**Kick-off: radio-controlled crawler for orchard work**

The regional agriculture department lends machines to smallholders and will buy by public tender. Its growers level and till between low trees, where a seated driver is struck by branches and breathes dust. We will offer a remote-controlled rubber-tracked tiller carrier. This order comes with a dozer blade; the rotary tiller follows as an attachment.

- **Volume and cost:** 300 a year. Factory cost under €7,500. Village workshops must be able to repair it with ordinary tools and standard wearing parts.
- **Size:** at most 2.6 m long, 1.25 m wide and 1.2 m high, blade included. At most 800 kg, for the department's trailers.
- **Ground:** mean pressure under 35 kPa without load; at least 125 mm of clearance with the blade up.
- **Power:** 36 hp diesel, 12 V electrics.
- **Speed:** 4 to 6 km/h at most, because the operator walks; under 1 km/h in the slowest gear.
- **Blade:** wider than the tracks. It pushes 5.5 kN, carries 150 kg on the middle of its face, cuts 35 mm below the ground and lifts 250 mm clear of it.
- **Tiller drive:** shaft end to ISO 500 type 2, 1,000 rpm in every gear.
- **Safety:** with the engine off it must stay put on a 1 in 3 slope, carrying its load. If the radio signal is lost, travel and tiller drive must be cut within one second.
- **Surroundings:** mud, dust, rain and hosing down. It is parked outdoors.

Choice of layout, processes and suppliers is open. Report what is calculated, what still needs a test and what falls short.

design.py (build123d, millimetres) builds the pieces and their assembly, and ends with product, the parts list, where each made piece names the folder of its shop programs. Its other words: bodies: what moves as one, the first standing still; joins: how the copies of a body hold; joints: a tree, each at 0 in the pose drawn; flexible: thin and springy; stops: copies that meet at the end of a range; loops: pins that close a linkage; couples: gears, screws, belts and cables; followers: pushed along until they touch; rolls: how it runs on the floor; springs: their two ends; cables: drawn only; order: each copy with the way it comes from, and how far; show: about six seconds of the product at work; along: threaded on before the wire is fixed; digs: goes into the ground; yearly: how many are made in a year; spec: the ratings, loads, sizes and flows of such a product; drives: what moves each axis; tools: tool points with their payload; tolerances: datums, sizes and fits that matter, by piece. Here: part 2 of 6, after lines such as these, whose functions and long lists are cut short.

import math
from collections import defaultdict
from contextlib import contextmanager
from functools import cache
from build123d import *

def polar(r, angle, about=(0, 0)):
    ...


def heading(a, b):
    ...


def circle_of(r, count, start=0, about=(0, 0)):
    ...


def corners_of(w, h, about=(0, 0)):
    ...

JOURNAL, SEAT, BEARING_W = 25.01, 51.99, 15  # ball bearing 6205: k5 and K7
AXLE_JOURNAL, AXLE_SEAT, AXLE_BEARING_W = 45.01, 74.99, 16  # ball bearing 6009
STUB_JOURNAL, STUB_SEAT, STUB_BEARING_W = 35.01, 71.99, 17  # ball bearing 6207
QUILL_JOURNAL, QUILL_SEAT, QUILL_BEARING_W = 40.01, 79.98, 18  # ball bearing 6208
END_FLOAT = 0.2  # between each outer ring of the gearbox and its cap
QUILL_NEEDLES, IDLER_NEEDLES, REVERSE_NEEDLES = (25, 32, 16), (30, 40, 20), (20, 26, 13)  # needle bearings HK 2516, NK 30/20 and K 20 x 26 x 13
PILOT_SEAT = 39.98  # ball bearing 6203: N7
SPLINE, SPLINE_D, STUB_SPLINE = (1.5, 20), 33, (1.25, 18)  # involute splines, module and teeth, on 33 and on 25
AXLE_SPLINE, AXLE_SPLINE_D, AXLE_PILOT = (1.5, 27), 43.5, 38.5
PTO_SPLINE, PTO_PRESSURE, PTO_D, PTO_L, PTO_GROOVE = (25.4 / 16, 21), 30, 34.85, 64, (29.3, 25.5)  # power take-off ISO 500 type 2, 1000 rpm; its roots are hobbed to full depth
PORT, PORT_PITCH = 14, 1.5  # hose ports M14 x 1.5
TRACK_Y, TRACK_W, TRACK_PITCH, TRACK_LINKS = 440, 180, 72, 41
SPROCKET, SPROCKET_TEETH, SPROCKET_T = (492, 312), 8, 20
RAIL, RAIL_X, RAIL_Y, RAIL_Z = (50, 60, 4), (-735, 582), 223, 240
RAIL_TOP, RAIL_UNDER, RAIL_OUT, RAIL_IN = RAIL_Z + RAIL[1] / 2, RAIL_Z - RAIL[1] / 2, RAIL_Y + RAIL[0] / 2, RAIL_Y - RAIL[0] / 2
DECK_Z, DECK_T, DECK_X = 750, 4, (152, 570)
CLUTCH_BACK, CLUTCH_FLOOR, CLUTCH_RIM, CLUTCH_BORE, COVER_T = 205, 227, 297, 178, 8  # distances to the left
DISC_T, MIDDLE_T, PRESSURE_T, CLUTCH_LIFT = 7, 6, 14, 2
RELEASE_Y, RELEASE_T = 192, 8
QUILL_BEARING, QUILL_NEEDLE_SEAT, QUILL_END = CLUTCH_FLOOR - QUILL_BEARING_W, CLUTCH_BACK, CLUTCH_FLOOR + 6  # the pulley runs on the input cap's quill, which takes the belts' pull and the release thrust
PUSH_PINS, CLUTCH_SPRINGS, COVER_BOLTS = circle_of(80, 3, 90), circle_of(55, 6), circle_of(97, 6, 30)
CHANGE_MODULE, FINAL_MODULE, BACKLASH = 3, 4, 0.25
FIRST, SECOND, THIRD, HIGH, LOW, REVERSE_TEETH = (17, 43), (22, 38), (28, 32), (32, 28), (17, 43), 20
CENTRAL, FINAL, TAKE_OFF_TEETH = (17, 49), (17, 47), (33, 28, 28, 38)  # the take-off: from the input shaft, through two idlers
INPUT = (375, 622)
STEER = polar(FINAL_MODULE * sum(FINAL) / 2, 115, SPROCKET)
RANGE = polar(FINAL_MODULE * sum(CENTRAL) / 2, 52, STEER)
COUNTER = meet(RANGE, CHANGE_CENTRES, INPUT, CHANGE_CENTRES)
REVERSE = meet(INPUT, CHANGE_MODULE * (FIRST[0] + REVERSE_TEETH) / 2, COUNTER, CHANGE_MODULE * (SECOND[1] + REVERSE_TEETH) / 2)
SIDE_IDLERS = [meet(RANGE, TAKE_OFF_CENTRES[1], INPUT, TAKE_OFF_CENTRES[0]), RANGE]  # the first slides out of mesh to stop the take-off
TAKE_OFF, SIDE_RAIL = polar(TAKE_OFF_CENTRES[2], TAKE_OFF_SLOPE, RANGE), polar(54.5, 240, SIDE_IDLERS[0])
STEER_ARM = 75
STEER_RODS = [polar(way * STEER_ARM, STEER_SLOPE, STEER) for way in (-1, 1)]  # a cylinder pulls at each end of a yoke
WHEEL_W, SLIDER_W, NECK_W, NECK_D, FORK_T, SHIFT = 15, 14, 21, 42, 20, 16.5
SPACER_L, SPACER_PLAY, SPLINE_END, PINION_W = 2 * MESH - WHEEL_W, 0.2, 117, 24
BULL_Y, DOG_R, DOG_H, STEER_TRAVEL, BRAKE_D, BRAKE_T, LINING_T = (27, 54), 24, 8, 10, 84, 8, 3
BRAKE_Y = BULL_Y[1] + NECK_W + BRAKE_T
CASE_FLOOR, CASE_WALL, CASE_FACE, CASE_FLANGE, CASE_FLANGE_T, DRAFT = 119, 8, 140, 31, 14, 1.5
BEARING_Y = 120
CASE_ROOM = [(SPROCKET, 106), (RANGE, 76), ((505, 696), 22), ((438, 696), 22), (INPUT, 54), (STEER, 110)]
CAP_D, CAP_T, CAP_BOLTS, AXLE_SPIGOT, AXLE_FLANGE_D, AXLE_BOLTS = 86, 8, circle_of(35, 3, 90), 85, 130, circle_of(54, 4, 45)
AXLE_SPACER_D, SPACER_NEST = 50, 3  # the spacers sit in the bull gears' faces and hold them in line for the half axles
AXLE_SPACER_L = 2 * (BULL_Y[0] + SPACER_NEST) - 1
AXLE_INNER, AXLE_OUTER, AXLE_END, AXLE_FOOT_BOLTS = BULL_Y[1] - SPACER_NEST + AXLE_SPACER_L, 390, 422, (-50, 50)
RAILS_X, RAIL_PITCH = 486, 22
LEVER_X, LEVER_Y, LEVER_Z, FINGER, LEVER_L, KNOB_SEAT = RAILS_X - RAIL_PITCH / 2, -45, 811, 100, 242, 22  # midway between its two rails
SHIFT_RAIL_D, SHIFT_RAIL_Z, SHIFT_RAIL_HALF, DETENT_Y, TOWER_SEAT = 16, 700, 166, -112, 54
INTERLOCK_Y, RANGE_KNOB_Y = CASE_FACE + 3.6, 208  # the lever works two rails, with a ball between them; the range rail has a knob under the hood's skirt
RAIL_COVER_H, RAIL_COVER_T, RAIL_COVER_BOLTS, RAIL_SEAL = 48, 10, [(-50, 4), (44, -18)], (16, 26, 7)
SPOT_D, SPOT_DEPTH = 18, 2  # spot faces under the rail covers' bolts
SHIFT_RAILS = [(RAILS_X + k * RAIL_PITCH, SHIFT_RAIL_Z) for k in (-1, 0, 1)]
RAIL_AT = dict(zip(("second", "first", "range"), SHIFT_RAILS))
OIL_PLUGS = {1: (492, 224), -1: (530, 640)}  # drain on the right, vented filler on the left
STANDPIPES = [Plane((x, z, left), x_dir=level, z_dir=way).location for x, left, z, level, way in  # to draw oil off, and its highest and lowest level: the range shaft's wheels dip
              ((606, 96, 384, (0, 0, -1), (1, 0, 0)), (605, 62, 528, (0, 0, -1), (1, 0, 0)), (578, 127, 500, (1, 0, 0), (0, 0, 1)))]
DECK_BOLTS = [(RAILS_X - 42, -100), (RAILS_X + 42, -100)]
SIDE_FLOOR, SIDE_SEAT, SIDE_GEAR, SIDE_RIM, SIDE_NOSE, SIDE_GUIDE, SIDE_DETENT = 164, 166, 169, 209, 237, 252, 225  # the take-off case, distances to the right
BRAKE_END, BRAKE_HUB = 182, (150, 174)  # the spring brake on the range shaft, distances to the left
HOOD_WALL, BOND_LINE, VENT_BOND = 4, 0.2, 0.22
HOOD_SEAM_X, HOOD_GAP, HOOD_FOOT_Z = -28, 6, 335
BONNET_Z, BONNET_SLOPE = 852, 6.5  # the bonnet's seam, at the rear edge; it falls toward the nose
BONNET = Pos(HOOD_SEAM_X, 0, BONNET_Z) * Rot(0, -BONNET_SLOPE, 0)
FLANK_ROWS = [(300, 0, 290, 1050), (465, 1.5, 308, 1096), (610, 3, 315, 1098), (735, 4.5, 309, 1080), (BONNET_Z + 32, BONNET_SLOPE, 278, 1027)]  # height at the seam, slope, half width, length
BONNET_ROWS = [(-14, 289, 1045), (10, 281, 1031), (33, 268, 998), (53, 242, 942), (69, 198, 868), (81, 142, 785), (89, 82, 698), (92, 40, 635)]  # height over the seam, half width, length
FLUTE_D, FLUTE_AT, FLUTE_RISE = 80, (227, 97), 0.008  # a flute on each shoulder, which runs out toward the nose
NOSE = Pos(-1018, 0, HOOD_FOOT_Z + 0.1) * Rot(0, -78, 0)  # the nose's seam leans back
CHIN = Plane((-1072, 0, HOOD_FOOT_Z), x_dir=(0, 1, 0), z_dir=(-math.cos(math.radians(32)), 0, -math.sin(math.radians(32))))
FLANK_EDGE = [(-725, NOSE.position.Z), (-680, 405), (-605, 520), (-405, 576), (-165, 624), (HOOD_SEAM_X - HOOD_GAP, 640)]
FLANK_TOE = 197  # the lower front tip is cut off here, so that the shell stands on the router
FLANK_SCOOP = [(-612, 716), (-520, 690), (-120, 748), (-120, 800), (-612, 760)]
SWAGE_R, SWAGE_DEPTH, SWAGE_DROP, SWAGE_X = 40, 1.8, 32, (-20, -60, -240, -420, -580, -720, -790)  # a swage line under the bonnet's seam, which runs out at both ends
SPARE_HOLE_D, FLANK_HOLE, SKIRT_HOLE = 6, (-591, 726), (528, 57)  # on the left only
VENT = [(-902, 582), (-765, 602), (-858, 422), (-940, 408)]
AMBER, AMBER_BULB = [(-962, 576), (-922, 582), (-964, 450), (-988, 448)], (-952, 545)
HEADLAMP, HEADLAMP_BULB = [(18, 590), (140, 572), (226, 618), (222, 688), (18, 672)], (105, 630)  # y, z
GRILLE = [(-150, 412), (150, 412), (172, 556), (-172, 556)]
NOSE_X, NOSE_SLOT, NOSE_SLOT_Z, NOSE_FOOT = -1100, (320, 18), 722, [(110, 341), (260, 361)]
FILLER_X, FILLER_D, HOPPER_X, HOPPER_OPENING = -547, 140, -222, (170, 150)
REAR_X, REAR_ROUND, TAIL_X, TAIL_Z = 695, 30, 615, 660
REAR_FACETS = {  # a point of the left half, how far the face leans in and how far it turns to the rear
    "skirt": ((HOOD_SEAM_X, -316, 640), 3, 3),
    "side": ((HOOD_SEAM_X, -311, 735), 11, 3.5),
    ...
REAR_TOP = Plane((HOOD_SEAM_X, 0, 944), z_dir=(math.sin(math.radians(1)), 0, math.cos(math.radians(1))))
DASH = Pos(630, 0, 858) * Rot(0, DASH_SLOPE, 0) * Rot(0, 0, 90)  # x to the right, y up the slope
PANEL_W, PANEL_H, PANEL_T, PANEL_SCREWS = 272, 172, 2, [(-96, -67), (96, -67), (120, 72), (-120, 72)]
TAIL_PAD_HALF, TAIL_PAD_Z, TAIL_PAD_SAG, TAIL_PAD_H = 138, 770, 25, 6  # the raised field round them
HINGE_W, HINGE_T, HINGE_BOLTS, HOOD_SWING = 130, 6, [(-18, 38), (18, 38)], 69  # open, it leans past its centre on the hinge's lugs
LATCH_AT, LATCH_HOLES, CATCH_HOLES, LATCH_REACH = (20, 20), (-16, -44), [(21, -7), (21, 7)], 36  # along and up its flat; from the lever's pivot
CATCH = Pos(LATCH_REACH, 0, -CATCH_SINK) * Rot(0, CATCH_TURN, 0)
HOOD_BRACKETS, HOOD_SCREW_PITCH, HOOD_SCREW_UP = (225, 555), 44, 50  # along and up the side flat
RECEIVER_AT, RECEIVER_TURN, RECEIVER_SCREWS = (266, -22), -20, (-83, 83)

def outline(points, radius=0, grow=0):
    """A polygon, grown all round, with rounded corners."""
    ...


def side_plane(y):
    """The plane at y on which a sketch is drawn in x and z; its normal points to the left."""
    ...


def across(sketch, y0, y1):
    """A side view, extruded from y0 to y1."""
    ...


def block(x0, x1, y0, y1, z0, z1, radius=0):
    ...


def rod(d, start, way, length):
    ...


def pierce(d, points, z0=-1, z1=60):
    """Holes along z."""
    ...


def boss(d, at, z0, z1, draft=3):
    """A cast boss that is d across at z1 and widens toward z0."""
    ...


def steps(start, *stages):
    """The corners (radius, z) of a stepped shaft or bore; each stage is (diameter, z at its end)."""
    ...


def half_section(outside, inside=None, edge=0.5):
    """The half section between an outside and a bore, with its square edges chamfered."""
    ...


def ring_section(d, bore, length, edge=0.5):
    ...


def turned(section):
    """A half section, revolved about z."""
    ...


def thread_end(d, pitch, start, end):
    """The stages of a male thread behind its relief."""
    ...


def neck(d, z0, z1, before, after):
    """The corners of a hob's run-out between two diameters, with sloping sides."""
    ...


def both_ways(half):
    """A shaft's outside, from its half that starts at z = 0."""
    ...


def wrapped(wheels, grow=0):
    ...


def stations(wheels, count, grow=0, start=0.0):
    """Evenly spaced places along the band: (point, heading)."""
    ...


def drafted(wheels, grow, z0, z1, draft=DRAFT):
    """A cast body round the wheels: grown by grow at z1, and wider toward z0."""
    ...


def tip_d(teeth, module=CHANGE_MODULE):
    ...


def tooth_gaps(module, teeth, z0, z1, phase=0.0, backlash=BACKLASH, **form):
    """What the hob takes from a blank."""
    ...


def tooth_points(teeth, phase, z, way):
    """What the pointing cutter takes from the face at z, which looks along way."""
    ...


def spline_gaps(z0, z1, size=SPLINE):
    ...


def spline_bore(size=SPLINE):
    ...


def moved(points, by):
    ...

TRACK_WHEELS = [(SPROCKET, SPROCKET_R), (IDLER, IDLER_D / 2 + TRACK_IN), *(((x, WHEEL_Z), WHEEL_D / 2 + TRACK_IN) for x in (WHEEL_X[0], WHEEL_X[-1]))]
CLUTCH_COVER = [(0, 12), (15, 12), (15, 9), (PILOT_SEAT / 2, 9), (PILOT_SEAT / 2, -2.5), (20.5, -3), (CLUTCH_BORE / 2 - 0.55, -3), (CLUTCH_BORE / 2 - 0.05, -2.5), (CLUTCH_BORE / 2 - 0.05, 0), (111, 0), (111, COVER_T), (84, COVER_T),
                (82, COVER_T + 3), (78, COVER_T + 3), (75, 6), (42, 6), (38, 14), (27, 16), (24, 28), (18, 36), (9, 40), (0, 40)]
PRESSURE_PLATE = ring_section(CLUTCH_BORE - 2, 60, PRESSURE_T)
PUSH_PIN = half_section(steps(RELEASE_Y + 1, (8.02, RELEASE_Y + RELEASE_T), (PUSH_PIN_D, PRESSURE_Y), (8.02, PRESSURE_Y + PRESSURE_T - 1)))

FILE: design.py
def cover_ribs():
    rib = loft([Plane.YZ.offset(x) * outline([(-5, 4), (5, 4), (3, high), (-3, high)]) for x, high in ((22, 26), (79, 10))], ruled=True, mode=Mode.PRIVATE)
    return [Rot(0, 0, angle) * rib for angle in (30, 150, 270)]


@cache
def make_clutch_cover():
    with BuildPart() as cover:
        add([turned(CLUTCH_COVER), *cover_ribs()])
        add(pierce(9, COVER_BOLTS) + pierce(29, CLUTCH_SPRINGS, -3, -1), mode=Mode.SUBTRACT)
    return cover.part


@cache
def make_pressure_plate():
    with BuildPart() as plate:
        add(turned(PRESSURE_PLATE))
        add(pierce(8, PUSH_PINS) + pierce(29, CLUTCH_SPRINGS, PRESSURE_T - 5), mode=Mode.SUBTRACT)
    return plate.part


@cache
def make_middle_plate():
    with BuildPart() as plate:
        with BuildSketch():
            Circle(CLUTCH_BORE / 2 - 0.5)
            Circle(35, mode=Mode.SUBTRACT)
            with PolarLocations(90, 3, 90):
                SlotCenterToCenter(20, 10.3, mode=Mode.SUBTRACT)
        extrude(amount=MIDDLE_T)
    return plate.part


@cache
def make_release_plate():
    with BuildPart() as plate:
        extrude(wrapped([(at, 14) for at in PUSH_PINS]), RELEASE_T)
        add(pierce(8, PUSH_PINS) + pierce(43, [(0, 0)]), mode=Mode.SUBTRACT)
    return plate.part


@cache
def make_push_pin():
    return turned(PUSH_PIN)


# ---- Gears and shafts. Their x and y are the side view's; z points to the left
def mesh_phase(driver, driven, teeth, phase=0.0):
    """Where the driven wheel's first tooth stands when the driver's stands at phase."""
    line = heading(driver, driven)
    return (line + 180 - (180 - teeth[0] * (line - phase)) / teeth[1]) % (360 / teeth[1])


COUNTER_PHASE = {pair[1]: mesh_phase(INPUT, COUNTER, pair) for pair in (FIRST, SECOND, THIRD)} | {LOW[0]: 0}
SLIDER_RIMS = {"first": [(FIRST[0], 0), (FIRST[0], 0)], "second": [(THIRD[0], 0), (SECOND[0], 0)],  # teeth and phase, right then left
               "range": [(pair[1], mesh_phase(COUNTER, RANGE, pair, COUNTER_PHASE[pair[0]])) for pair in (LOW, HIGH)]}
CENTRAL_PHASE = mesh_phase(RANGE, STEER, CENTRAL)
SPROCKET_PHASE = heading(SPROCKET, stations(TRACK_WHEELS, 1)[0][0])
BULL_PHASE = mesh_phase(STEER, SPROCKET, FINAL) - SPROCKET_PHASE
SPLINE_PILOT = 28
SLIDER_END = NECK_W / 2 + SLIDER_W


def gear_blank(module, teeth, wide, bore=SPLINE_PILOT):
    return ring_section(tip_d(teeth, module), bore, wide)


def splined_wheel(module, teeth, wide, phase, pointed=()):
    with BuildPart(mode=Mode.PRIVATE) as wheel:
        add(turned(gear_blank(module, teeth, wide)))
        add([tooth_gaps(module, teeth, -1, wide + 1, phase), spline_bore()], mode=Mode.SUBTRACT)
        for way in pointed:
            add(tooth_points(teeth, phase, wide * (way > 0), way), mode=Mode.SUBTRACT)
    return wheel.part


FIRST_WHEEL, SECOND_WHEEL, THIRD_WHEEL, LOW_PINION = ((CHANGE_MODULE, teeth, WHEEL_W, phase) for teeth, phase in COUNTER_PHASE.items())
DRIVE_PINION, BULL_GEAR = (FINAL_MODULE, CENTRAL[0], PINION_W, 0), (FINAL_MODULE, FINAL[1], BULL_Y[1] - BULL_Y[0], BULL_PHASE)
TAKE_OFF_WHEEL = gear_blank(CHANGE_MODULE, TAKE_OFF_TEETH[3], WHEEL_W, AXLE_PILOT)
BULL_BLANK = half_section(steps(0, (tip_d(FINAL[1], FINAL_MODULE), BULL_GEAR[2])), steps(0, (AXLE_SPACER_D + 0.3, SPACER_NEST), (AXLE_PILOT, BULL_GEAR[2] - SPACER_NEST), (AXLE_SPACER_D + 0.3, BULL_GEAR[2])))
POINTED = {"first": (1,), "second": (-1,), "third": (1, -1), "low": (1,)}  # the faces that a slider enters


@cache
def make_first_wheel():
    return splined_wheel(*FIRST_WHEEL, POINTED["first"])


@cache
def make_second_wheel():
    return splined_wheel(*SECOND_WHEEL, POINTED["second"])


@cache
def make_third_wheel():
    return splined_wheel(*THIRD_WHEEL, POINTED["third"])


@cache
def make_low_pinion():
    return splined_wheel(*LOW_PINION, POINTED["low"])


@cache
def make_drive_pinion():
    return splined_wheel(*DRIVE_PINION)


@cache
def make_bull_gear():
    module, teeth, wide, phase = BULL_GEAR
    with BuildPart() as gear:
        add(turned(BULL_BLANK))
        add([tooth_gaps(module, teeth, -1, wide + 1, phase), spline_bore(AXLE_SPLINE)], mode=Mode.SUBTRACT)
    return gear.part


@cache
def make_take_off_wheel():
    with BuildPart() as wheel:
        add(turned(TAKE_OFF_WHEEL))
        add([tooth_gaps(CHANGE_MODULE, TAKE_OFF_TEETH[3], -1, WHEEL_W + 1), spline_bore(AXLE_SPLINE)], mode=Mode.SUBTRACT)
    return wheel.part


def slider_blank(name):
    (right, _), (left, _) = SLIDER_RIMS[name]
    return half_section(steps(-SLIDER_END, (tip_d(right), -NECK_W / 2), (NECK_D, NECK_W / 2), (tip_d(left), SLIDER_END)), steps(-SLIDER_END, (SPLINE_PILOT, SLIDER_END)), 1)


def slider(name):
    """A double gear; the fork runs in its neck."""
    with BuildPart(mode=Mode.PRIVATE) as gear:
        add(turned(slider_blank(name)))
        for (teeth, phase), way in zip(SLIDER_RIMS[name], (-1, 1)):
            add(tooth_gaps(CHANGE_MODULE, teeth, *sorted((5 * way, 30 * way)), phase), mode=Mode.SUBTRACT)
            add(tooth_points(teeth, phase, way * SLIDER_END, way), mode=Mode.SUBTRACT)
        add(spline_bore(), mode=Mode.SUBTRACT)
    return gear.part


@cache
def make_first_slider():
    return slider("first")


@cache
def make_second_slider():
    return slider("second")


@cache
def make_range_slider():
    return slider("range")


def dog_slots(wide, start, span):
    with BuildSketch(mode=Mode.PRIVATE) as slots:
        for k in range(3):
            SlotArc(Edge.make_three_point_arc(*(polar(DOG_R, 120 * k + start + j * span / 2) for j in range(3))), wide)
    return slots.sketch


DOGS, DOG_WINDOWS, OIL_HOLES = (8, -20, 40), (9, -24, 48), circle_of(65, 3, 60)
CENTRAL_GEAR = gear_blank(FINAL_MODULE, CENTRAL[1], PINION_W, 31)
STEERING_GEAR = half_section(steps(PINION_W / 2 - DOG_H, (57, PINION_W / 2), (tip_d(FINAL[0], FINAL_MODULE), BULL_Y[1]), (NECK_D, BULL_Y[1] + NECK_W), (BRAKE_D, BRAKE_Y)), steps(PINION_W / 2 - DOG_H, (30, BRAKE_Y)), 0.4)
REVERSE_IDLER = gear_blank(CHANGE_MODULE, REVERSE_TEETH, SLIDER_W, REVERSE_NEEDLES[1])
TAKE_OFF_GEAR = gear_blank(CHANGE_MODULE, TAKE_OFF_TEETH[0], WHEEL_W, 21)
SIDE_IDLER_BORE, SIDE_IDLER_W = IDLER_NEEDLES[1] - 0.02, IDLER_NEEDLES[2]
TAKE_OFF_IDLER = gear_blank(CHANGE_MODULE, TAKE_OFF_TEETH[1], SIDE_IDLER_W, SIDE_IDLER_BORE)


@cache
def make_central_gear():
    with BuildPart() as gear:
        add(turned(CENTRAL_GEAR))
        add([tooth_gaps(FINAL_MODULE, CENTRAL[1], -1, PINION_W + 1, CENTRAL_PHASE), *pierce(7, OIL_HOLES)], mode=Mode.SUBTRACT)
        extrude(dog_slots(*DOG_WINDOWS), PINION_W, dir=(0, 0, 1), mode=Mode.SUBTRACT)
    return gear.part


@cache
def make_steering_gear():
    with BuildPart() as gear:
        add(turned(STEERING_GEAR))
        add(rod(58, (0, 0, 0), (0, 0, 1), PINION_W / 2), mode=Mode.SUBTRACT)
        add(tooth_gaps(FINAL_MODULE, FINAL[0], 0, BULL_Y[1] + 1), mode=Mode.SUBTRACT)
        extrude(Plane.XY.offset(PINION_W / 2) * dog_slots(*DOGS), DOG_H, dir=(0, 0, -1))
    return gear.part


@cache
def make_reverse_idler():
    with BuildPart() as gear:
        add(turned(REVERSE_IDLER))
        add(tooth_gaps(CHANGE_MODULE, REVERSE_TEETH, -1, SLIDER_W + 1), mode=Mode.SUBTRACT)
        add(tooth_points(REVERSE_TEETH, 0, 0, -1), mode=Mode.SUBTRACT)
    return gear.part


@cache
def make_take_off_gear():
    with BuildPart() as gear:
        add(turned(TAKE_OFF_GEAR))
        add([tooth_gaps(CHANGE_MODULE, TAKE_OFF_TEETH[0], -1, WHEEL_W + 1), spline_bore(STUB_SPLINE)], mode=Mode.SUBTRACT)
        add(tooth_points(TAKE_OFF_TEETH[0], 0, 0, -1), mode=Mode.SUBTRACT)
    return gear.part


@cache
def make_take_off_idler():
    with BuildPart() as gear:
        add(turned(TAKE_OFF_IDLER))
        add(tooth_gaps(CHANGE_MODULE, TAKE_OFF_TEETH[1], -1, SIDE_IDLER_W + 1), mode=Mode.SUBTRACT)
        add(tooth_points(TAKE_OFF_TEETH[1], 0, SIDE_IDLER_W, 1), mode=Mode.SUBTRACT)
    return gear.part


SHAFT_END, SLIP, CLIP_GROOVE = BEARING_Y + BEARING_W, 24.96, (23.9, 1.3)  # groove DIN 471 for a 25 shaft
PINION_END, SIDE_CLIP = 2 * SPACER_L + PINION_W - SPLINE_END, SIDE_GEAR + WHEEL_W
RUN_OUT_D, RUN_OUT_L, AXLE_NECK, AXLE_NECK_L = 19.2, 12, 36.5, 15  # a neck behind each short spline leaves the hob its room
QUILL_RACE, CLUTCH_NECK = QUILL_NEEDLES[0] - 0.01, (QUILL_NEEDLE_SEAT + QUILL_NEEDLES[2] + 1, CLUTCH_FLOOR + 11)
PTO_START = SIDE_NOSE + 19
PTO_END = PTO_START + PTO_L
CLUTCH_STUB, SIDE_STUB, BRAKE_STUB = (CLUTCH_NECK[1] - 3, CLUTCH_RIM - 2.5), (-SIDE_CLIP - 4.5, 3 - SIDE_GEAR), (BRAKE_HUB[0] - 3, BRAKE_HUB[1] + 0.5)
TAKE_OFF_STUB = (-PTO_END - 0.5, 3 - PTO_START)
INPUT_SHAFT = half_section([*steps(-SIDE_RIM - 12, (17.01, -SIDE_RIM), (RUN_OUT_D, -SIDE_CLIP - 4), (SLIP, -SIDE_CLIP - CLIP_GROOVE[1]), (CLIP_GROOVE[0], -SIDE_CLIP)), (SLIP / 2, -SIDE_CLIP),
                            *neck(RUN_OUT_D, -SIDE_GEAR, RUN_OUT_L + 3 - SIDE_GEAR, SLIP, SLIP), (SLIP / 2, -SHAFT_END),
                            *steps(-SHAFT_END, (JOURNAL, -SPLINE_END), (SPLINE_D, SPLINE_END), (JOURNAL, SHAFT_END)), (QUILL_RACE / 2, SHAFT_END),
                            *neck(RUN_OUT_D, *CLUTCH_NECK, QUILL_RACE, SLIP), (SLIP / 2, CLUTCH_RIM - 3), *steps(CLUTCH_RIM - 3, (17.01, CLUTCH_RIM + 9))], edge=0.3)
COUNTERSHAFT = half_section(both_ways(steps(0, (SPLINE_D, SPLINE_END), (JOURNAL, SHAFT_END))))
RANGE_SHAFT = half_section([*steps(-SHAFT_END, (JOURNAL, -SPLINE_END), (SPLINE_D, -PINION_END - 1.6), (30.3, -PINION_END), (SPLINE_D, SPLINE_END)), (JOURNAL / 2, SPLINE_END),
                            *neck(RUN_OUT_D, SHAFT_END, BRAKE_HUB[0], JOURNAL, SLIP), (SLIP / 2, BRAKE_HUB[1])], edge=0.3)
STEERING_SHAFT = half_section(both_ways(steps(0, (31.04, PINION_W / 2), (29.92, SPLINE_END), (JOURNAL, SHAFT_END))))
HALF_AXLE_END, SPROCKET_SEAT = TRACK_Y + SPROCKET_T / 2 + 12, TRACK_Y - SPROCKET_T / 2
HALF_AXLE_SPLINES = BULL_SPLINE, SPROCKET_SPLINE = (2, BULL_Y[1] + 4), (SPROCKET_SEAT - 4, HALF_AXLE_END)
HALF_AXLE = half_section([(AXLE_SPLINE_D / 2, BULL_SPLINE[0]), *neck(AXLE_NECK, BULL_Y[1], BULL_SPLINE[1] + AXLE_NECK_L, AXLE_SPLINE_D, AXLE_SPLINE_D), (AXLE_SPLINE_D / 2, AXLE_INNER),
                          *steps(AXLE_INNER, (AXLE_JOURNAL, AXLE_INNER + AXLE_BEARING_W), (50, AXLE_OUTER)), (AXLE_JOURNAL / 2, AXLE_OUTER),
                          *neck(AXLE_NECK, SPROCKET_SPLINE[0] - AXLE_NECK_L, SPROCKET_SEAT, AXLE_JOURNAL, AXLE_SPLINE_D), (AXLE_SPLINE_D / 2, HALF_AXLE_END)])
TAKE_OFF_SHAFT = half_section([(PTO_D / 2 - 3, -PTO_END), (PTO_D / 2, 5 - PTO_END), *neck(PTO_GROOVE[0], PTO_GROOVE[1] - 5.5 - PTO_END, PTO_GROOVE[1] + 5.5 - PTO_END, PTO_D, PTO_D),
                               *neck(PTO_GROOVE[0], -PTO_START, -SIDE_NOSE - 1, PTO_D, STUB_JOURNAL), (STUB_JOURNAL / 2, -SIDE_CLIP),
                               *steps(-SIDE_CLIP, (AXLE_SPLINE_D, -SIDE_GEAR), (JOURNAL, BEARING_W - SIDE_FLOOR))])
REVERSE_RACE, SIDE_RACE, SIDE_PIN_D = REVERSE_NEEDLES[0] - 0.01, IDLER_NEEDLES[0] - 0.01, 20
REVERSE_PIN = half_section(steps(SPLINE_END - SLIDER_W - 3.3, (32, SPLINE_END - SLIDER_W - 0.3), (REVERSE_RACE, SPLINE_END + 0.3), (18.03, CASE_FACE), (17, CASE_FACE + 1.3), (17.9, CASE_FACE + 4)), edge=0.3)
TAKE_OFF_PIN = half_section(steps(SIDE_FLOOR - CASE_WALL, (SIDE_PIN_D + 0.04, SIDE_SEAT), (SIDE_RACE, SIDE_RIM - 0.3), (SIDE_PIN_D - 0.08, SIDE_RIM + 9)))
SIDE_KNOB = SIDE_GUIDE + 5
TAKE_OFF_RAIL = half_section([*steps(SIDE_SEAT, (38, SIDE_GEAR - 0.2), (SHIFT_RAIL_D, SIDE_GEAR + SIDE_IDLER_W + 0.2), (38, SIDE_RIM - SHIFT)), (SHIFT_RAIL_D / 2 - 0.03, SIDE_RIM - SHIFT),  # its collars straddle the idler
                              *(corner for y in (SIDE_DETENT - SHIFT, SIDE_DETENT) for corner in neck(12.8, y - 2.6, y + 2.6, *[SHIFT_RAIL_D - 0.06] * 2)),
                              (SHIFT_RAIL_D / 2 - 0.03, SIDE_KNOB), *steps(SIDE_KNOB, (6.2, SIDE_KNOB + 2), (8, SIDE_KNOB + 16))])
GEAR_SPACER = ring_section(40, SPLINE_D + 0.2, SPACER_L - SPACER_PLAY)
AXLE_SPACER = ring_section(AXLE_SPACER_D, AXLE_SPLINE_D + 0.2, AXLE_SPACER_L)
THRUST_WASHER = ring_section(43, 25.1, BEARING_Y - SPLINE_END, 0.3)
SLEEVE_RING, SLEEVE_LENGTH = (48.2, 2.7), SPROCKET_SEAT - AXLE_OUTER - AXLE_BEARING_W  # room for an O-ring 45 x 2
SEAL_SLEEVE = half_section(steps(0, (55, SLEEVE_LENGTH)), steps(0, SLEEVE_RING, (45.1, SLEEVE_LENGTH)), 0.3)
TAKE_OFF_SPACER, TAKE_OFF_COLLAR = ring_section(32, 25.1, SIDE_GEAR - SHAFT_END), ring_section(43, 25.1, SIDE_GEAR - SIDE_FLOOR)
TAKE_OFF_SLEEVE, PIN_SLEEVE = ring_section(46, 35.1, SIDE_RIM - SIDE_CLIP), ring_section(46, 30.2, SIDE_RIM - SIDE_SEAT - SIDE_IDLER_W - 0.4)


@cache
def make_input_shaft():
    with BuildPart() as shaft:
        add(turned(INPUT_SHAFT))
        add([spline_gaps(-SPLINE_END - 1, SPLINE_END + 1), spline_gaps(*CLUTCH_STUB, STUB_SPLINE), spline_gaps(*SIDE_STUB, STUB_SPLINE)], mode=Mode.SUBTRACT)
    return shaft.part


@cache
def make_countershaft():
    with BuildPart() as shaft:
        add(turned(COUNTERSHAFT))
        add(spline_gaps(-SPLINE_END - 1, SPLINE_END + 1), mode=Mode.SUBTRACT)
    return shaft.part


@cache
def make_range_shaft():
    with BuildPart() as shaft:
        add(turned(RANGE_SHAFT))
        add([spline_gaps(-SPLINE_END - 1, SPLINE_END + 1), spline_gaps(*BRAKE_STUB, STUB_SPLINE)], mode=Mode.SUBTRACT)
    return shaft.part


@cache
def make_steering_shaft():
    return turned(STEERING_SHAFT)


@cache
def make_half_axle():
    with BuildPart() as axle:
        add(turned(HALF_AXLE))
        add([spline_gaps(*span, AXLE_SPLINE) for span in HALF_AXLE_SPLINES] + pierce(12, [(0, 0)], HALF_AXLE_END - 24, HALF_AXLE_END), mode=Mode.SUBTRACT)
    return axle.part


@cache
def make_take_off_shaft():
    with BuildPart() as shaft:
        add(turned(TAKE_OFF_SHAFT))
        add([spline_gaps(-SIDE_CLIP - 1, 1 - SIDE_GEAR, AXLE_SPLINE), tooth_gaps(*PTO_SPLINE, *TAKE_OFF_STUB, backlash=0.1, root=1.15, angle=PTO_PRESSURE)], mode=Mode.SUBTRACT)
    return shaft.part


@cache
def make_reverse_pin():
    return turned(REVERSE_PIN)


@cache
def make_gear_spacer():
    return turned(GEAR_SPACER)


@cache
def make_thrust_washer():
    return turned(THRUST_WASHER)


@cache
def make_seal_sleeve():
    return turned(SEAL_SLEEVE)


@cache
def make_take_off_spacer():
    return turned(TAKE_OFF_SPACER)


@cache
def make_take_off_sleeve():
    return turned(TAKE_OFF_SLEEVE)


@cache
def make_take_off_pin():
    return turned(TAKE_OFF_PIN)


@cache
def make_pin_sleeve():
    return turned(PIN_SLEEVE)


@cache
def make_take_off_rail():
    return turned(TAKE_OFF_RAIL)


@cache
def make_axle_spacer():
    return turned(AXLE_SPACER)


@cache
def make_take_off_collar():
    return turned(TAKE_OFF_COLLAR)


# ---- Gear change and steering yokes
RAIL_R, FORK_KNEE, GATE_W, GATE_LUG_T, LEVER_SEAT = SHIFT_RAIL_D / 2 - 0.1, (-4, -26), 13.6, 6, 15.02  # the rails' play outlasts their hardening
COVER_RAILS, RAIL_ROOM, BALL_WAY, SEAL_LAND = [(x - RAILS_X, 0) for x, _ in SHIFT_RAILS], SHIFT_RAIL_HALF + SHIFT + 0.5 - CASE_FACE, 7.2, 159


def rail_groove(middle, deep=1.5):
    return neck(2 * (RAIL_R - deep), middle - deep - 1, middle + deep + 1, 2 * RAIL_R, 2 * RAIL_R)


DETENT_END = [*rail_groove(-SHIFT - DETENT_Y), *rail_groove(-DETENT_Y, 2.5), *rail_groove(SHIFT - DETENT_Y), (RAIL_R, SHIFT_RAIL_HALF)]  # only the deep groove lets a neutral switch close
SHIFT_RAIL = half_section([(RAIL_R, -SHIFT_RAIL_HALF), *rail_groove(-INTERLOCK_Y), *DETENT_END], edge=1)
RANGE_RAIL = half_section([*steps(-RANGE_KNOB_Y - 16, (8, -RANGE_KNOB_Y - 2), (6.2, -RANGE_KNOB_Y), (SHIFT_RAIL_D - 0.06, -SEAL_LAND - 2)), (RAIL_R, -SEAL_LAND), *DETENT_END], edge=1)
GEAR_LEVER = half_section([(4.5, -FINGER - 2.5), (6.4, -FINGER - 0.6), (6.4, -FINGER + 1), (5, -FINGER + 5), (5, -FINGER + 14), (6, -FINGER + 15),
                           *steps(-FINGER + 15, (14.8, -9.1), (14.3, -8), (LEVER_SEAT, 8), (17, LEVER_L - 48), *thread_end(12, 1.75, LEVER_L - 48, LEVER_L - 2))], edge=0.3)
LEVER_TOWER = half_section(steps(-3, (TOWER_SEAT - 0.1, 0), (CAP_D, CAP_T), (52, LEVER_Z - DECK_Z + 5)), steps(-3, (45, LEVER_Z - DECK_Z - 9), (27, LEVER_Z - DECK_Z - 5), (29.96, LEVER_Z - DECK_Z + 5)))


@cache
def make_shift_rail():
    return turned(SHIFT_RAIL)


@cache
def make_range_rail():
    return turned(RANGE_RAIL)


@cache
def make_gate_lug():
    """Two stand on each rail, with the lever's finger between them."""
    with BuildPart() as lug:
        with BuildSketch():
            Rectangle(12, 17, align=(Align.CENTER, Align.MIN))
            Circle(RAIL_R, mode=Mode.SUBTRACT)
        extrude(amount=GATE_LUG_T)
    return lug.part


def rail_cover_bolts(side):
    return [(-side * x, z) for x, z in RAIL_COVER_BOLTS]


def rail_cover_casting(side, stock=0):
    with BuildPart(mode=Mode.PRIVATE) as cover:
        add(drafted([(at, 17) for at in COVER_RAILS[::2]], 0, -stock, RAIL_COVER_H))
        add(drafted([(at, 8) for at in rail_cover_bolts(side)], 0, -stock, RAIL_COVER_T + SPOT_DEPTH))
    return cover.part


def rail_cover(side):
    with BuildPart(mode=Mode.PRIVATE) as cover:
        add(rail_cover_casting(side))
        add(pierce(17, COVER_RAILS, 0, RAIL_ROOM) + pierce(6.6, rail_cover_bolts(side)), mode=Mode.SUBTRACT)
        add(pierce(SPOT_D, rail_cover_bolts(side), RAIL_COVER_T), mode=Mode.SUBTRACT)
        add(block(COVER_RAILS[0][0], COVER_RAILS[2][0], -BALL_WAY / 2, BALL_WAY / 2, 0, BALL_WAY), mode=Mode.SUBTRACT)
        if side > 0:
            add(pierce(RAIL_SEAL[1], COVER_RAILS[:1], RAIL_COVER_H - RAIL_SEAL[2], RAIL_COVER_H), mode=Mode.SUBTRACT)
    return cover.part


@cache
def make_left_rail_cover():
    return rail_cover(-1)


@cache
def make_right_rail_cover():
    return rail_cover(1)


def fork(eye, shaft, knee=None):
    """A fork from its eye, at the origin, to the neck of a gear on the shaft."""
    jaw = (shaft[0] - eye[0], shaft[1] - eye[1])
    spine = [(0, 0), *([knee] if knee else []), jaw]
    way = heading(*spine[-2:])
    with BuildPart(mode=Mode.PRIVATE) as piece:
        with BuildSketch():
            Circle(13.5)
            add([wrapped([(a, 10), (b, 10)]) for a, b in zip(spine, spine[1:])])
            with Locations(Pos(*jaw) * Rot(0, 0, way)):
                Circle(31)
                with Locations((20, 0)):
                    SlotCenterToCenter(40, NECK_D + 1, mode=Mode.SUBTRACT)
                with Locations((38, 0)):
                    Rectangle(60, 80, mode=Mode.SUBTRACT)
            Circle(SHIFT_RAIL_D / 2, mode=Mode.SUBTRACT)
        extrude(amount=FORK_T)
    return piece.part


@cache
def make_first_fork():
    return fork(RAIL_AT["first"], INPUT, FORK_KNEE)


@cache
def make_second_fork():
    return fork(RAIL_AT["second"], INPUT)


@cache
def make_range_fork():
    return fork(RAIL_AT["range"], RANGE)


@cache
def make_steering_yoke():
    eyes = [(-STEER_ARM, 0), (STEER_ARM, 0)]
    with BuildPart() as yoke:
        with BuildSketch():
            add([wrapped([((0, 0), BRAKE_D / 2), (eye, 13.5)]) for eye in eyes])
            with Locations((0, 30)):
                SlotCenterToCenter(60, NECK_D + 1, rotation=90, mode=Mode.SUBTRACT)
        extrude(amount=FORK_T)
        add(pierce(10, eyes), mode=Mode.SUBTRACT)
    return yoke.part


@cache
def make_gear_lever():
    return turned(GEAR_LEVER)


@cache
def make_lever_tower():
    with BuildPart() as tower:
        add(turned(LEVER_TOWER))
        add(pierce(9, CAP_BOLTS), mode=Mode.SUBTRACT)
    return tower.part


# ---- Gearbox castings; the joints are closed with liquid gasket
CASE_BOLTS = [at for at, _ in stations(CASE_ROOM, 12, 21, 0.1) if at[1] < 725]
CASE_DOWELS = [at for at, _ in stations(CASE_ROOM, 2, 21, 0.43)]  # reamed through both halves, which then stay a pair
LINING_Y = BRAKE_Y + STEER_TRAVEL + LINING_T
REVERSE_SEAT = SPLINE_END + 0.3


def case_casting(side, stock=0):
    """A half of the case, from the joint at z = 0 outward; the left one carries the lever's pad and the reverse idler."""
    face, outer, slim = CASE_FACE + stock, CASE_FLOOR + CASE_WALL, stock * math.tan(math.radians(6))
    with BuildPart(mode=Mode.PRIVATE) as case:
        add(drafted(CASE_ROOM, CASE_WALL, 1, outer))
        fillet(case.edges().group_by(Axis.Z)[-1], 7)
        add(drafted(CASE_ROOM, CASE_FLANGE - 0.5, -stock, CASE_FLANGE_T))
        bosses = [*((CAP_D + 2, at) for at in (INPUT, COUNTER, RANGE, STEER)), (AXLE_FLANGE_D + 2, SPROCKET), *((42, at) for at in STEER_RODS), (28, OIL_PLUGS[side])]
        add([boss(d - 2 * slim, at, outer - 4, face, 6) for d, at in bosses])
        add([drafted([(a, r), (b, r)], -slim, outer - 4, face, 6) for a, b, r in ((SHIFT_RAILS[0], SHIFT_RAILS[2], 17), (*moved(RAIL_COVER_BOLTS, SHIFT_RAILS[1]), 8), (INPUT, COUNTER, 28), (COUNTER, RANGE, 28))])
        if side < 0:
            add(drafted([(REVERSE, 17), (INPUT, 17)], -slim, outer - 4, face, 6))
            add(drafted([(at, 6) for at in corners_of(96, 40, (RAILS_X, DECK_Z - 24))], 0, -stock, outer - 2))
        room = drafted(CASE_ROOM, 0, -stock - 1, CASE_FLOOR)
        add(room.fillet(3, room.edges().group_by(Axis.Z)[-1]), mode=Mode.SUBTRACT)
        add(boss(BRAKE_D - slim, STEER, CASE_FLOOR + 1, LINING_Y - stock))
        if side < 0:
            add(boss(30 - slim, REVERSE, CASE_FLOOR + 1, REVERSE_SEAT - stock))
    return case.part


def case_bores(side):
    """Diameter and place of what is bored through the side wall."""
    return [*((SEAT, at) for at in (INPUT, COUNTER, RANGE, STEER)), (AXLE_SPIGOT, SPROCKET), *((SHIFT_RAIL_D, at) for at in SHIFT_RAILS), *([(18, REVERSE)] if side < 0 else [])]


def case_threads(side):
    """Size, depth and places of the tapped holes in the side wall."""
    return [(8, 16, [at for shaft in (INPUT, COUNTER, RANGE, STEER) for at in moved(CAP_BOLTS, shaft)]), (10, 14, moved(AXLE_BOLTS, SPROCKET)), (6, 13, moved(RAIL_COVER_BOLTS, SHIFT_RAILS[1])),
            (24, 22, STEER_RODS), (16, 22, [OIL_PLUGS[side]])]


PAD_THREADS = [(8, 15, moved(CAP_BOLTS, (LEVER_X, LEVER_Y)) + DECK_BOLTS), (10, 36, [(x, DETENT_Y) for x, _ in SHIFT_RAILS])]


def case_half(side):
    with BuildPart(mode=Mode.PRIVATE) as case:
        add(case_casting(side))
        for d, at in case_bores(side):
            add(Pos(*at) * turned([(0, 80), (d / 2, 80), (d / 2, CASE_FACE - 0.5), (d / 2 + 0.5, CASE_FACE), (0, CASE_FACE)]), mode=Mode.SUBTRACT)
        for d, depth, places in case_threads(side):
            add(pierce(d, places, CASE_FACE - depth, CASE_FACE), mode=Mode.SUBTRACT)
        add(pierce(8 if side < 0 else 9, CASE_BOLTS, 0, CASE_FLANGE_T) + pierce(8, CASE_DOWELS, 0, CASE_FLANGE_T), mode=Mode.SUBTRACT)
    return case.part

@cache
def make_left_case():
    with BuildPart() as case:
        add(case_half(-1))
        split(bisect_by=side_plane(DECK_Z))
        add([rod(d, (x, DECK_Z, -y), (0, -1, 0), depth) for d, depth, places in [*PAD_THREADS, (TOWER_SEAT, 36, [(LEVER_X, LEVER_Y)])] for x, y in places], mode=Mode.SUBTRACT)
        add([at * rod(PORT, (0, 0, 2), (0, 0, -1), 14) for at in STANDPIPES], mode=Mode.SUBTRACT)
    return case.part


@cache
def make_right_case():
    with BuildPart() as case:
        mirror(case_half(1), Plane.XY)
    return case.part


SPIGOT = SHAFT_END + END_FLOAT - CASE_FACE
CAP_OUTSIDE = steps(SPIGOT, (51.9, 0), (CAP_D, CAP_T))
BEARING_CAP = half_section([*CAP_OUTSIDE, (24, CAP_T), (21, CAP_T + 4)], [(22.5, SPIGOT), (22.5, 0), (0, 0), (0, CAP_T + 4)])
QUILL_ROOT, QUILL_GROOVE = (50, CAP_T + 6), (37.5, 1.85)  # DIN 471 for a 40 shaft
QUILL = [(d, z - CASE_FACE) for d, z in ((QUILL_JOURNAL, QUILL_BEARING - QUILL_GROOVE[1]), (QUILL_GROOVE[0], QUILL_BEARING), (QUILL_JOURNAL, CLUTCH_FLOOR), (QUILL_GROOVE[0], CLUTCH_FLOOR + QUILL_GROOVE[1]), (39.95, QUILL_END))]
INPUT_CAP = half_section([*CAP_OUTSIDE, *steps(CAP_T, QUILL_ROOT, *QUILL)], steps(SPIGOT, (45, -2), (40, 5), (28, QUILL_NEEDLE_SEAT - CASE_FACE), (QUILL_NEEDLES[1] - 0.04, QUILL_END - CASE_FACE)), 0.3)


@cache
def make_bearing_cap():
    with BuildPart() as cap:
        add(turned(BEARING_CAP))
        add(pierce(9, CAP_BOLTS), mode=Mode.SUBTRACT)
    return cap.part


@cache
def make_input_cap():
    with BuildPart() as cap:
        add(turned(INPUT_CAP))
        add(pierce(9, CAP_BOLTS), mode=Mode.SUBTRACT)
    return cap.part


AXLE_FLANGE, AXLE_CLIP = CASE_FACE + 14, AXLE_OUTER + AXLE_BEARING_W
AXLE_TUBE, AXLE_CORE, AXLE_BOSS = 74, 56, 92
AXLE_TRUMPET = [(AXLE_FLANGE_D / 2, AXLE_FLANGE), (42, AXLE_FLANGE), (42, AXLE_FLANGE + 4), (39, AXLE_FLANGE + 8), (AXLE_TUBE / 2, 195), (AXLE_TUBE / 2, AXLE_OUTER - 28), (AXLE_BOSS / 2, AXLE_OUTER - 8)]
AXLE_HOUSING = half_section([*steps(AXLE_INNER, (AXLE_SPIGOT - 0.05, CASE_FACE)), (AXLE_FLANGE_D / 2, CASE_FACE), *AXLE_TRUMPET, (AXLE_BOSS / 2, AXLE_END)],
                            steps(AXLE_INNER, (AXLE_SEAT, AXLE_INNER + AXLE_BEARING_W), (AXLE_CORE, AXLE_OUTER), (AXLE_SEAT, AXLE_END)))
AXLE_CLIP_GROOVE = (78, 2.65)  # DIN 472 for a 75 bore


def axle_foot(stock=0):
    """The block by which an axle housing stands on the rail."""
    plan = side_plane(0) * outline(corners_of(130, 40, (0, RAIL_Y)), 8)
    return extrude(plan, SPROCKET[1] - RAIL_TOP + stock, taper=DRAFT, mode=Mode.PRIVATE)


@cache
def make_axle_housing():
    with BuildPart() as housing:
        add([turned(AXLE_HOUSING), axle_foot()])
        add(pierce(AXLE_CORE, [(0, 0)], 190, 260) + pierce(AXLE_CLIP_GROOVE[0], [(0, 0)], AXLE_CLIP, AXLE_CLIP + AXLE_CLIP_GROOVE[1]), mode=Mode.SUBTRACT)
        add(pierce(11, AXLE_BOLTS, CASE_FACE, AXLE_FLANGE) + [rod(13.5, (x, 0, RAIL_Y), (0, -1, 0), 50) for x in AXLE_FOOT_BOLTS], mode=Mode.SUBTRACT)
    return housing.part


def from_right(*places):
    """Places of the side view, as the take-off case and its lid have them: their z is the distance to the right."""
    return [(x, -z) for x, z in places]


SIDE_IN, SIDE_OUT, SIDE_SHIFT, *SIDE_PINS = from_right(INPUT, TAKE_OFF, SIDE_RAIL, *SIDE_IDLERS)
SIDE_ROOM, SIDE_WALL, SIDE_LID_T = [(SIDE_IN, 58), (SIDE_OUT, 66), (SIDE_PINS[1], 58), (SIDE_SHIFT, 30)], 11, 8
SIDE_BOLTS = [at for at, _ in stations(SIDE_ROOM, 10, SIDE_WALL / 2 + 0.5, 0.5)]
SIDE_NECKS = [SIDE_IN, SIDE_PINS[1]]
SIDE_NECK_BOLTS, SIDE_NECK_SEAT = from_right(*moved(CAP_BOLTS, INPUT), *moved(CAP_BOLTS, RANGE)), SIDE_FLOOR - 7
*SIDE_PLUGS, SIDE_VENT = (polar(53, angle, SIDE_OUT) for angle in (0, 70, -80))  # its own oil bath: filler at the level, drain and breather
SIDE_PLUNGER = Pos(*SIDE_SHIFT, SIDE_DETENT) * Rot(0, 0, 140) * Rot(0, 90, 0)
GUARD_BOLTS, GUARD_T = circle_of(44, 2, 90), 2


def take_off_casting(stock=0):
    back, face = SIDE_FLOOR - CASE_WALL, CASE_FACE - stock
    with BuildPart(mode=Mode.PRIVATE) as case:
        add(drafted(SIDE_ROOM, SIDE_WALL, SIDE_RIM + stock, back))
        fillet(case.edges().group_by(Axis.Z)[0], 6)
        add([boss(d, at, back + 4, face) for d, places in ((CAP_D, SIDE_NECKS), (68, [SIDE_OUT]), (28, SIDE_PLUGS)) for at in places])
        add(drafted(SIDE_ROOM, 0, SIDE_RIM + stock + 1, SIDE_FLOOR), mode=Mode.SUBTRACT)
        add([boss(d, at, SIDE_FLOOR - 1, SIDE_SEAT + stock) for d, places in ((52, SIDE_PINS), (30, [SIDE_SHIFT])) for at in places])
    return case.part


@cache
def make_take_off_case():
    with BuildPart() as case:
        add(take_off_casting())
        add(pierce(SEAT, [SIDE_OUT], SIDE_FLOOR - BEARING_W, SIDE_FLOOR) + pierce(SEAT, SIDE_NECKS, CASE_FACE, PILOT_END), mode=Mode.SUBTRACT)
        add(pierce(45, [SIDE_OUT], SIDE_FLOOR - BEARING_W - 2, SIDE_FLOOR) + pierce(45, [SIDE_IN], CASE_FACE, SIDE_FLOOR), mode=Mode.SUBTRACT)
        add(pierce(SIDE_PIN_D, SIDE_PINS, CASE_FACE, SIDE_SEAT) + pierce(16, [*SIDE_PLUGS, SIDE_VENT], CASE_FACE, SIDE_FLOOR) + pierce(9, SIDE_NECK_BOLTS, CASE_FACE, SIDE_FLOOR), mode=Mode.SUBTRACT)
        add(pierce(14, SIDE_NECK_BOLTS, SIDE_NECK_SEAT, SIDE_SEAT) + pierce(6, SIDE_BOLTS, SIDE_RIM - 15, SIDE_RIM), mode=Mode.SUBTRACT)
    return case.part


def take_off_lid_casting(stock=0):
    top = SIDE_RIM + SIDE_LID_T
    with BuildPart(mode=Mode.PRIVATE) as lid:
        add(drafted(SIDE_ROOM, SIDE_WALL + 1, SIDE_RIM - stock, top))
        add([boss(54, SIDE_IN, top - 1, top + 13, 8), *(boss(34, at, top - 1, top + 9, 8) for at in SIDE_PINS)])
        add([boss(CAP_D, SIDE_OUT, top - 1, SIDE_NOSE + stock, DRAFT), boss(42, SIDE_SHIFT, top - 1, SIDE_GUIDE + stock, DRAFT)])
        add(drafted([(at, 8) for at in moved(GUARD_BOLTS, SIDE_OUT)], 0, top - 1, SIDE_NOSE + stock))
        centres = [SIDE_IN, *SIDE_PINS, SIDE_OUT]
        add([drafted([(a, 4), (b, 4)], 0, top - 1, top + 4, 8) for a, b in zip(centres, centres[1:])])
    return lid.part


LID_POCKETS = [(STUB_SEAT, [SIDE_OUT], STUB_BEARING_W + END_FLOAT), (PILOT_SEAT, [SIDE_IN], 13), (SIDE_PIN_D, SIDE_PINS, 10)]  # diameter, places, depth


@cache
def make_take_off_lid():
    with BuildPart() as lid:
        add(take_off_lid_casting())
        for d, places, depth in LID_POCKETS:
            add(pierce(d, places, SIDE_RIM, SIDE_RIM + depth), mode=Mode.SUBTRACT)
        add(pierce(SEAT, [SIDE_OUT], SIDE_RIM, SIDE_NOSE) + pierce(SHIFT_RAIL_D, [SIDE_SHIFT], SIDE_RIM, SIDE_GUIDE) + pierce(6.6, SIDE_BOLTS, SIDE_RIM, SIDE_RIM + SIDE_LID_T), mode=Mode.SUBTRACT)
        add(pierce(RAIL_SEAL[1], [SIDE_SHIFT], SIDE_GUIDE - RAIL_SEAL[2], SIDE_GUIDE) + pierce(6, moved(GUARD_BOLTS, SIDE_OUT), SIDE_NOSE - 12, SIDE_NOSE), mode=Mode.SUBTRACT)
        add(SIDE_PLUNGER * pin(10, 0, 30), mode=Mode.SUBTRACT)
    return lid.part


PILOT_END = CASE_FACE + 11
PILOT_RING = ring_section(51.9, 45, PILOT_END - SHAFT_END - END_FLOAT)


@cache
def make_pilot_ring():
    return turned(PILOT_RING)


# ---- Hoods: vacuum-formed ABS, routed and painted
def plan_section(place, half, length):
    """The hood's plan at one height: straight flanks that close in a full, round nose."""
    reach = half / 315
    flank = [(60, half), (-0.22 * length, half), (-0.48 * length, 0.988 * half), (300 * reach - length, 0.93 * half), (180 * reach - length, 0.835 * half), (88 * reach - length, 0.66 * half), (25 * reach - length, 0.37 * half)]
    points = [Vector(*p) for p in (*flank, (-length, 0), *((x, -y) for x, y in flank[::-1]))]
    curve = Edge.make_spline(points, parameters=[-12.2, -9.6, -7.1, -4.9, -3.6, -2.5, -1.3, 0, 1.3, 2.5, 3.6, 4.9, 7.1, 9.6, 12.2])
    return Wire([curve, Edge.make_line(points[-1], points[0])]).moved(place)


def neighbours(rows):
    return [(rows[max(k - 1, 0)], row, rows[min(k + 1, len(rows) - 1)]) for k, row in enumerate(rows)]


@cache
def flank_skin(inset=0):
    """The front hood below the bonnet's seam, so far under its outer face."""
    sections = []
    for below, (z, slope, half, length), above in neighbours(FLANK_ROWS):
        side = math.atan2(above[0] - below[0], below[2] - above[2])
        nose = math.radians(heading(*(polar(-row[3], row[1], (0, row[0])) for row in (below, above))) - slope)
        sections.append(plan_section(Pos(HOOD_SEAM_X, 0, z) * Rot(0, -slope, 0), half - inset / math.sin(side), length - inset / math.sin(nose)))
    return Solid.make_loft(sections)


def facet(name, side=-1):
    """A flat of the rear hood; the plane's x runs level, and its normal points outward."""
    (x, y, z), lean, turn = REAR_FACETS[name]
    level, rise = polar(1, lean)
    out, back = polar(level, turn)
    return Plane((x, -side * y, z), x_dir=(out, -side * back, 0), z_dir=(back, side * out, rise))


@cache
def bonnet_skin(inset=0):
    """The bonnet, standing on its seam, with a flat on each side for the latch's catch."""
    sections = []
    for below, (z, half, length), above in neighbours(BONNET_ROWS):
        side, nose = (math.atan2(above[0] - below[0], below[k] - above[k]) for k in (1, 2))
        drop = inset * math.cos(side)
        sections.append(plan_section(Pos(0, 0, z - drop), half - inset * math.sin(side), length - (inset - drop * math.cos(nose)) / math.sin(nose)))
    with BuildPart(mode=Mode.PRIVATE) as skin:
        add(Solid.make_loft(sections))
        for side in (-1, 1):
            flute = Plane((70, side * FLUTE_AT[0], FLUTE_AT[1]), x_dir=(FLUTE_RISE, 0, 1), z_dir=(-1, 0, FLUTE_RISE))
            add(Solid.make_cylinder(FLUTE_D / 2 + inset, 700, flute), mode=Mode.SUBTRACT)
            split(bisect_by=Plane(BONNET.inverse() * latch_place(side) * CATCH).offset(-inset), keep=Keep.BOTTOM)
    return skin.part


def on_facet(name, side, back, up):
    """A place on a flat of the rear hood, with x toward the nose and z outward."""
    return facet(name, side).location * Pos(back, -side * up, 0) * Rot(0, 0, 180)


def latch_place(side):
    return on_facet("latch", side, *LATCH_AT)


def hood_screws(side, back):
    return [on_facet("side", side, back + k * HOOD_SCREW_PITCH / 2, HOOD_SCREW_UP) for k in (-1, 1)]


def receiver_place():
    return Plane(REAR_TOP.origin, x_dir=(REAR_TOP.z_dir.Z, 0, -REAR_TOP.z_dir.X), z_dir=REAR_TOP.z_dir).location * Pos(*RECEIVER_AT) * Rot(0, 0, RECEIVER_TURN)


def drillings(holes):
    return [at * rod(d, (0, 0, 2), (0, 0, -1), HOOD_WALL + 5) for d, at in holes]


def bonnet_holes():
    return [(4.5, BONNET.inverse() * latch_place(side) * CATCH * Pos(*at)) for side in (-1, 1) for at in CATCH_HOLES]


def nose_holes():
    return [(6.6, NOSE.inverse() * CHIN.location * Pos(y, -up, 0)) for y, up in HINGE_BOLTS]


def rear_hood_holes():
    return [*((4.5, latch_place(side) * Pos(x, 0, 0)) for side in (-1, 1) for x in LATCH_HOLES),
            *((7, at) for side in (-1, 1) for back in HOOD_BRACKETS for at in hood_screws(side, back)),
            *((6.6, DASH * Pos(*at)) for at in PANEL_SCREWS), (SPARE_HOLE_D, on_facet("skirt", -1, *SKIRT_HOLE)),
            *((4.5, receiver_place() * Pos(x, 0, 0)) for x in RECEIVER_SCREWS), (20, receiver_place())]


def bonnet_cuts():
    with BuildSketch(mode=Mode.PRIVATE) as cuts:
        with Locations((FILLER_X - HOOD_SEAM_X + 8, 0)):
            Circle(FILLER_D / 2)
        with Locations((HOPPER_X - HOOD_SEAM_X + 10, 0)):
            RectangleRounded(*HOPPER_OPENING, 10)
        add(outline([(-HOOD_GAP, -320), (-HOOD_GAP, -284), (1, -242), (5, -120), (5, 120), (1, 242), (-HOOD_GAP, 284), (-HOOD_GAP, 320), (100, 320), (100, -320)]))
    return cuts.sketch


@cache
def make_bonnet():
    with BuildPart() as bonnet:
        add(bonnet_skin())
        add(bonnet_skin(HOOD_WALL), mode=Mode.SUBTRACT)
        split(bisect_by=Plane.XY)
        extrude(bonnet_cuts(), 150, both=True, mode=Mode.SUBTRACT)
        add(drillings(bonnet_holes()), mode=Mode.SUBTRACT)
    return bonnet.part


def swage(places, inset):
    """A shallow round groove along places on a skin, each a point and its normal; it runs out at the first and the last."""
    depths = [-1, *[SWAGE_DEPTH] * (len(places) - 2), -1]
    with BuildPart(mode=Mode.PRIVATE) as groove:
        with BuildLine():
            path = Spline(*(point + normal * (SWAGE_R - depth) for (point, normal), depth in zip(places, depths)))
        with BuildSketch(Plane(path @ 0, x_dir=(path % 0).cross(places[0][1]), z_dir=path % 0)):
            Circle(SWAGE_R + inset)
        sweep(path=path)
    return groove.part


def on_flank(x, z):
    return flank_skin().find_intersection_points(Axis((x, -400, z), (0, 1, 0)))[0]


@cache
def flank_form(inset=0):
    """The left flank with its swage line, its scoop and the bevel round the engine bay."""
    line = [(BONNET * Pos(x, 0, -SWAGE_DROP)).position for x in SWAGE_X]
    scoop = Plane((-520, -302 + inset, 690), x_dir=(1, -0.012, 0), z_dir=(-0.012, -1, 0.03))
    scoop = Plane(scoop.from_local_coords((520, -690)), x_dir=scoop.x_dir, z_dir=scoop.z_dir)
    bay = [(-760, 280), FLANK_EDGE[2], (-200, 570), (-200, 280)]
    with BuildPart(mode=Mode.PRIVATE) as form:
        add(flank_skin(inset))
        loft([scoop * outline(FLANK_SCOOP, grow=inset / 4), scoop.offset(16) * outline(FLANK_SCOOP, grow=32 + inset / 4)], ruled=True, mode=Mode.SUBTRACT)
        loft([side_plane(inset - 286) * outline(bay, grow=inset / 6 - 12), side_plane(inset - 322) * outline(bay, grow=inset / 6 + 88)], ruled=True, mode=Mode.SUBTRACT)
        add(swage([on_flank(at.X, at.Z) for at in line], inset), mode=Mode.SUBTRACT)
    return form.part


def flank_outline():
    top = (BONNET * Pos(-HOOD_GAP, 0, 0)).position
    corner = Axis(NOSE.position, NOSE.x_axis.direction).intersect(Plane(BONNET))
    with BuildSketch(mode=Mode.PRIVATE) as shape:
        add(outline([(NOSE.position.X, NOSE.position.Z), *FLANK_EDGE, (top.X, top.Z), (corner.X, corner.Z)]))
        add(outline(VENT, 8, grow=-14), mode=Mode.SUBTRACT)
        with Locations(AMBER_BULB):
            Circle(7, mode=Mode.SUBTRACT)
    return shape.sketch


@cache
def flank_shell():
    with BuildPart(mode=Mode.PRIVATE) as shell:
        add(flank_form())
        add(across(flank_outline(), -400, -FLANK_TOE), mode=Mode.INTERSECT)
        add(flank_form(HOOD_WALL), mode=Mode.SUBTRACT)
    return shell.part


def left_flank_holes():
    point, normal = on_flank(*FLANK_HOLE)
    return [(SPARE_HOLE_D, Plane(point, z_dir=normal).location)]


@cache
def make_left_flank():
    with BuildPart() as flank:
        add(flank_shell())
        add(drillings(left_flank_holes()), mode=Mode.SUBTRACT)
    return flank.part


@cache
def make_right_flank():
    with BuildPart() as flank:
        mirror(flank_shell(), Plane.XZ)
    return flank.part


@cache
def nose_form(inset=0):
    with BuildPart(mode=Mode.PRIVATE) as form:
        add(flank_skin(inset))
        split(bisect_by=CHIN.offset(-inset), keep=Keep.BOTTOM)
        split(bisect_by=Plane(BONNET).offset(-inset - BOND_LINE), keep=Keep.BOTTOM)
        split(bisect_by=Plane(NOSE).offset(-30))
        fillet(form.edges().sort_by_distance((NOSE_X, 0, BONNET_Z))[0], 8 - inset)
    return NOSE.inverse() * form.part


def nose_cuts():
    with BuildSketch(mode=Mode.PRIVATE) as cuts:
        add([outline([(side * max(y, 0), z) for y, z in GRILLE], 10, grow=-12) for side in (-1, 1)])
        with Locations([(side * HEADLAMP_BULB[0], HEADLAMP_BULB[1] + 3) for side in (-1, 1)]):
            Circle(36)
        with Locations((0, NOSE_SLOT_Z)):
            SlotOverall(*NOSE_SLOT)
        foot = [*NOSE_FOOT, (NOSE_FOOT[-1][0], 250)]
        add(outline(foot + [(-y, z) for y, z in foot[::-1]], 7))
    return NOSE.inverse() * (Plane.YZ.offset(NOSE_X) * cuts.sketch)


@cache
def make_nose():
    with BuildPart() as nose:
        add(nose_form())
        split(bisect_by=Plane.XY)
        extrude(nose_cuts(), 220, dir=(0, 0, 1), both=True, mode=Mode.SUBTRACT)
        add(nose_form(HOOD_WALL), mode=Mode.SUBTRACT)
        add(drillings(nose_holes()), mode=Mode.SUBTRACT)
    return nose.part


def tail_pad(grow):
    half, top = TAIL_PAD_HALF + grow, TAIL_PAD_Z - TAIL_Z + grow
    arc = Edge.make_three_point_arc((half, top + grow / 3), (0, top - TAIL_PAD_SAG), (-half, top + grow / 3))
    return Face(Wire([arc, *Wire.make_polygon([arc @ 1, (-half, -60 - grow), (half, -60 - grow), arc @ 0], close=False).edges()]))
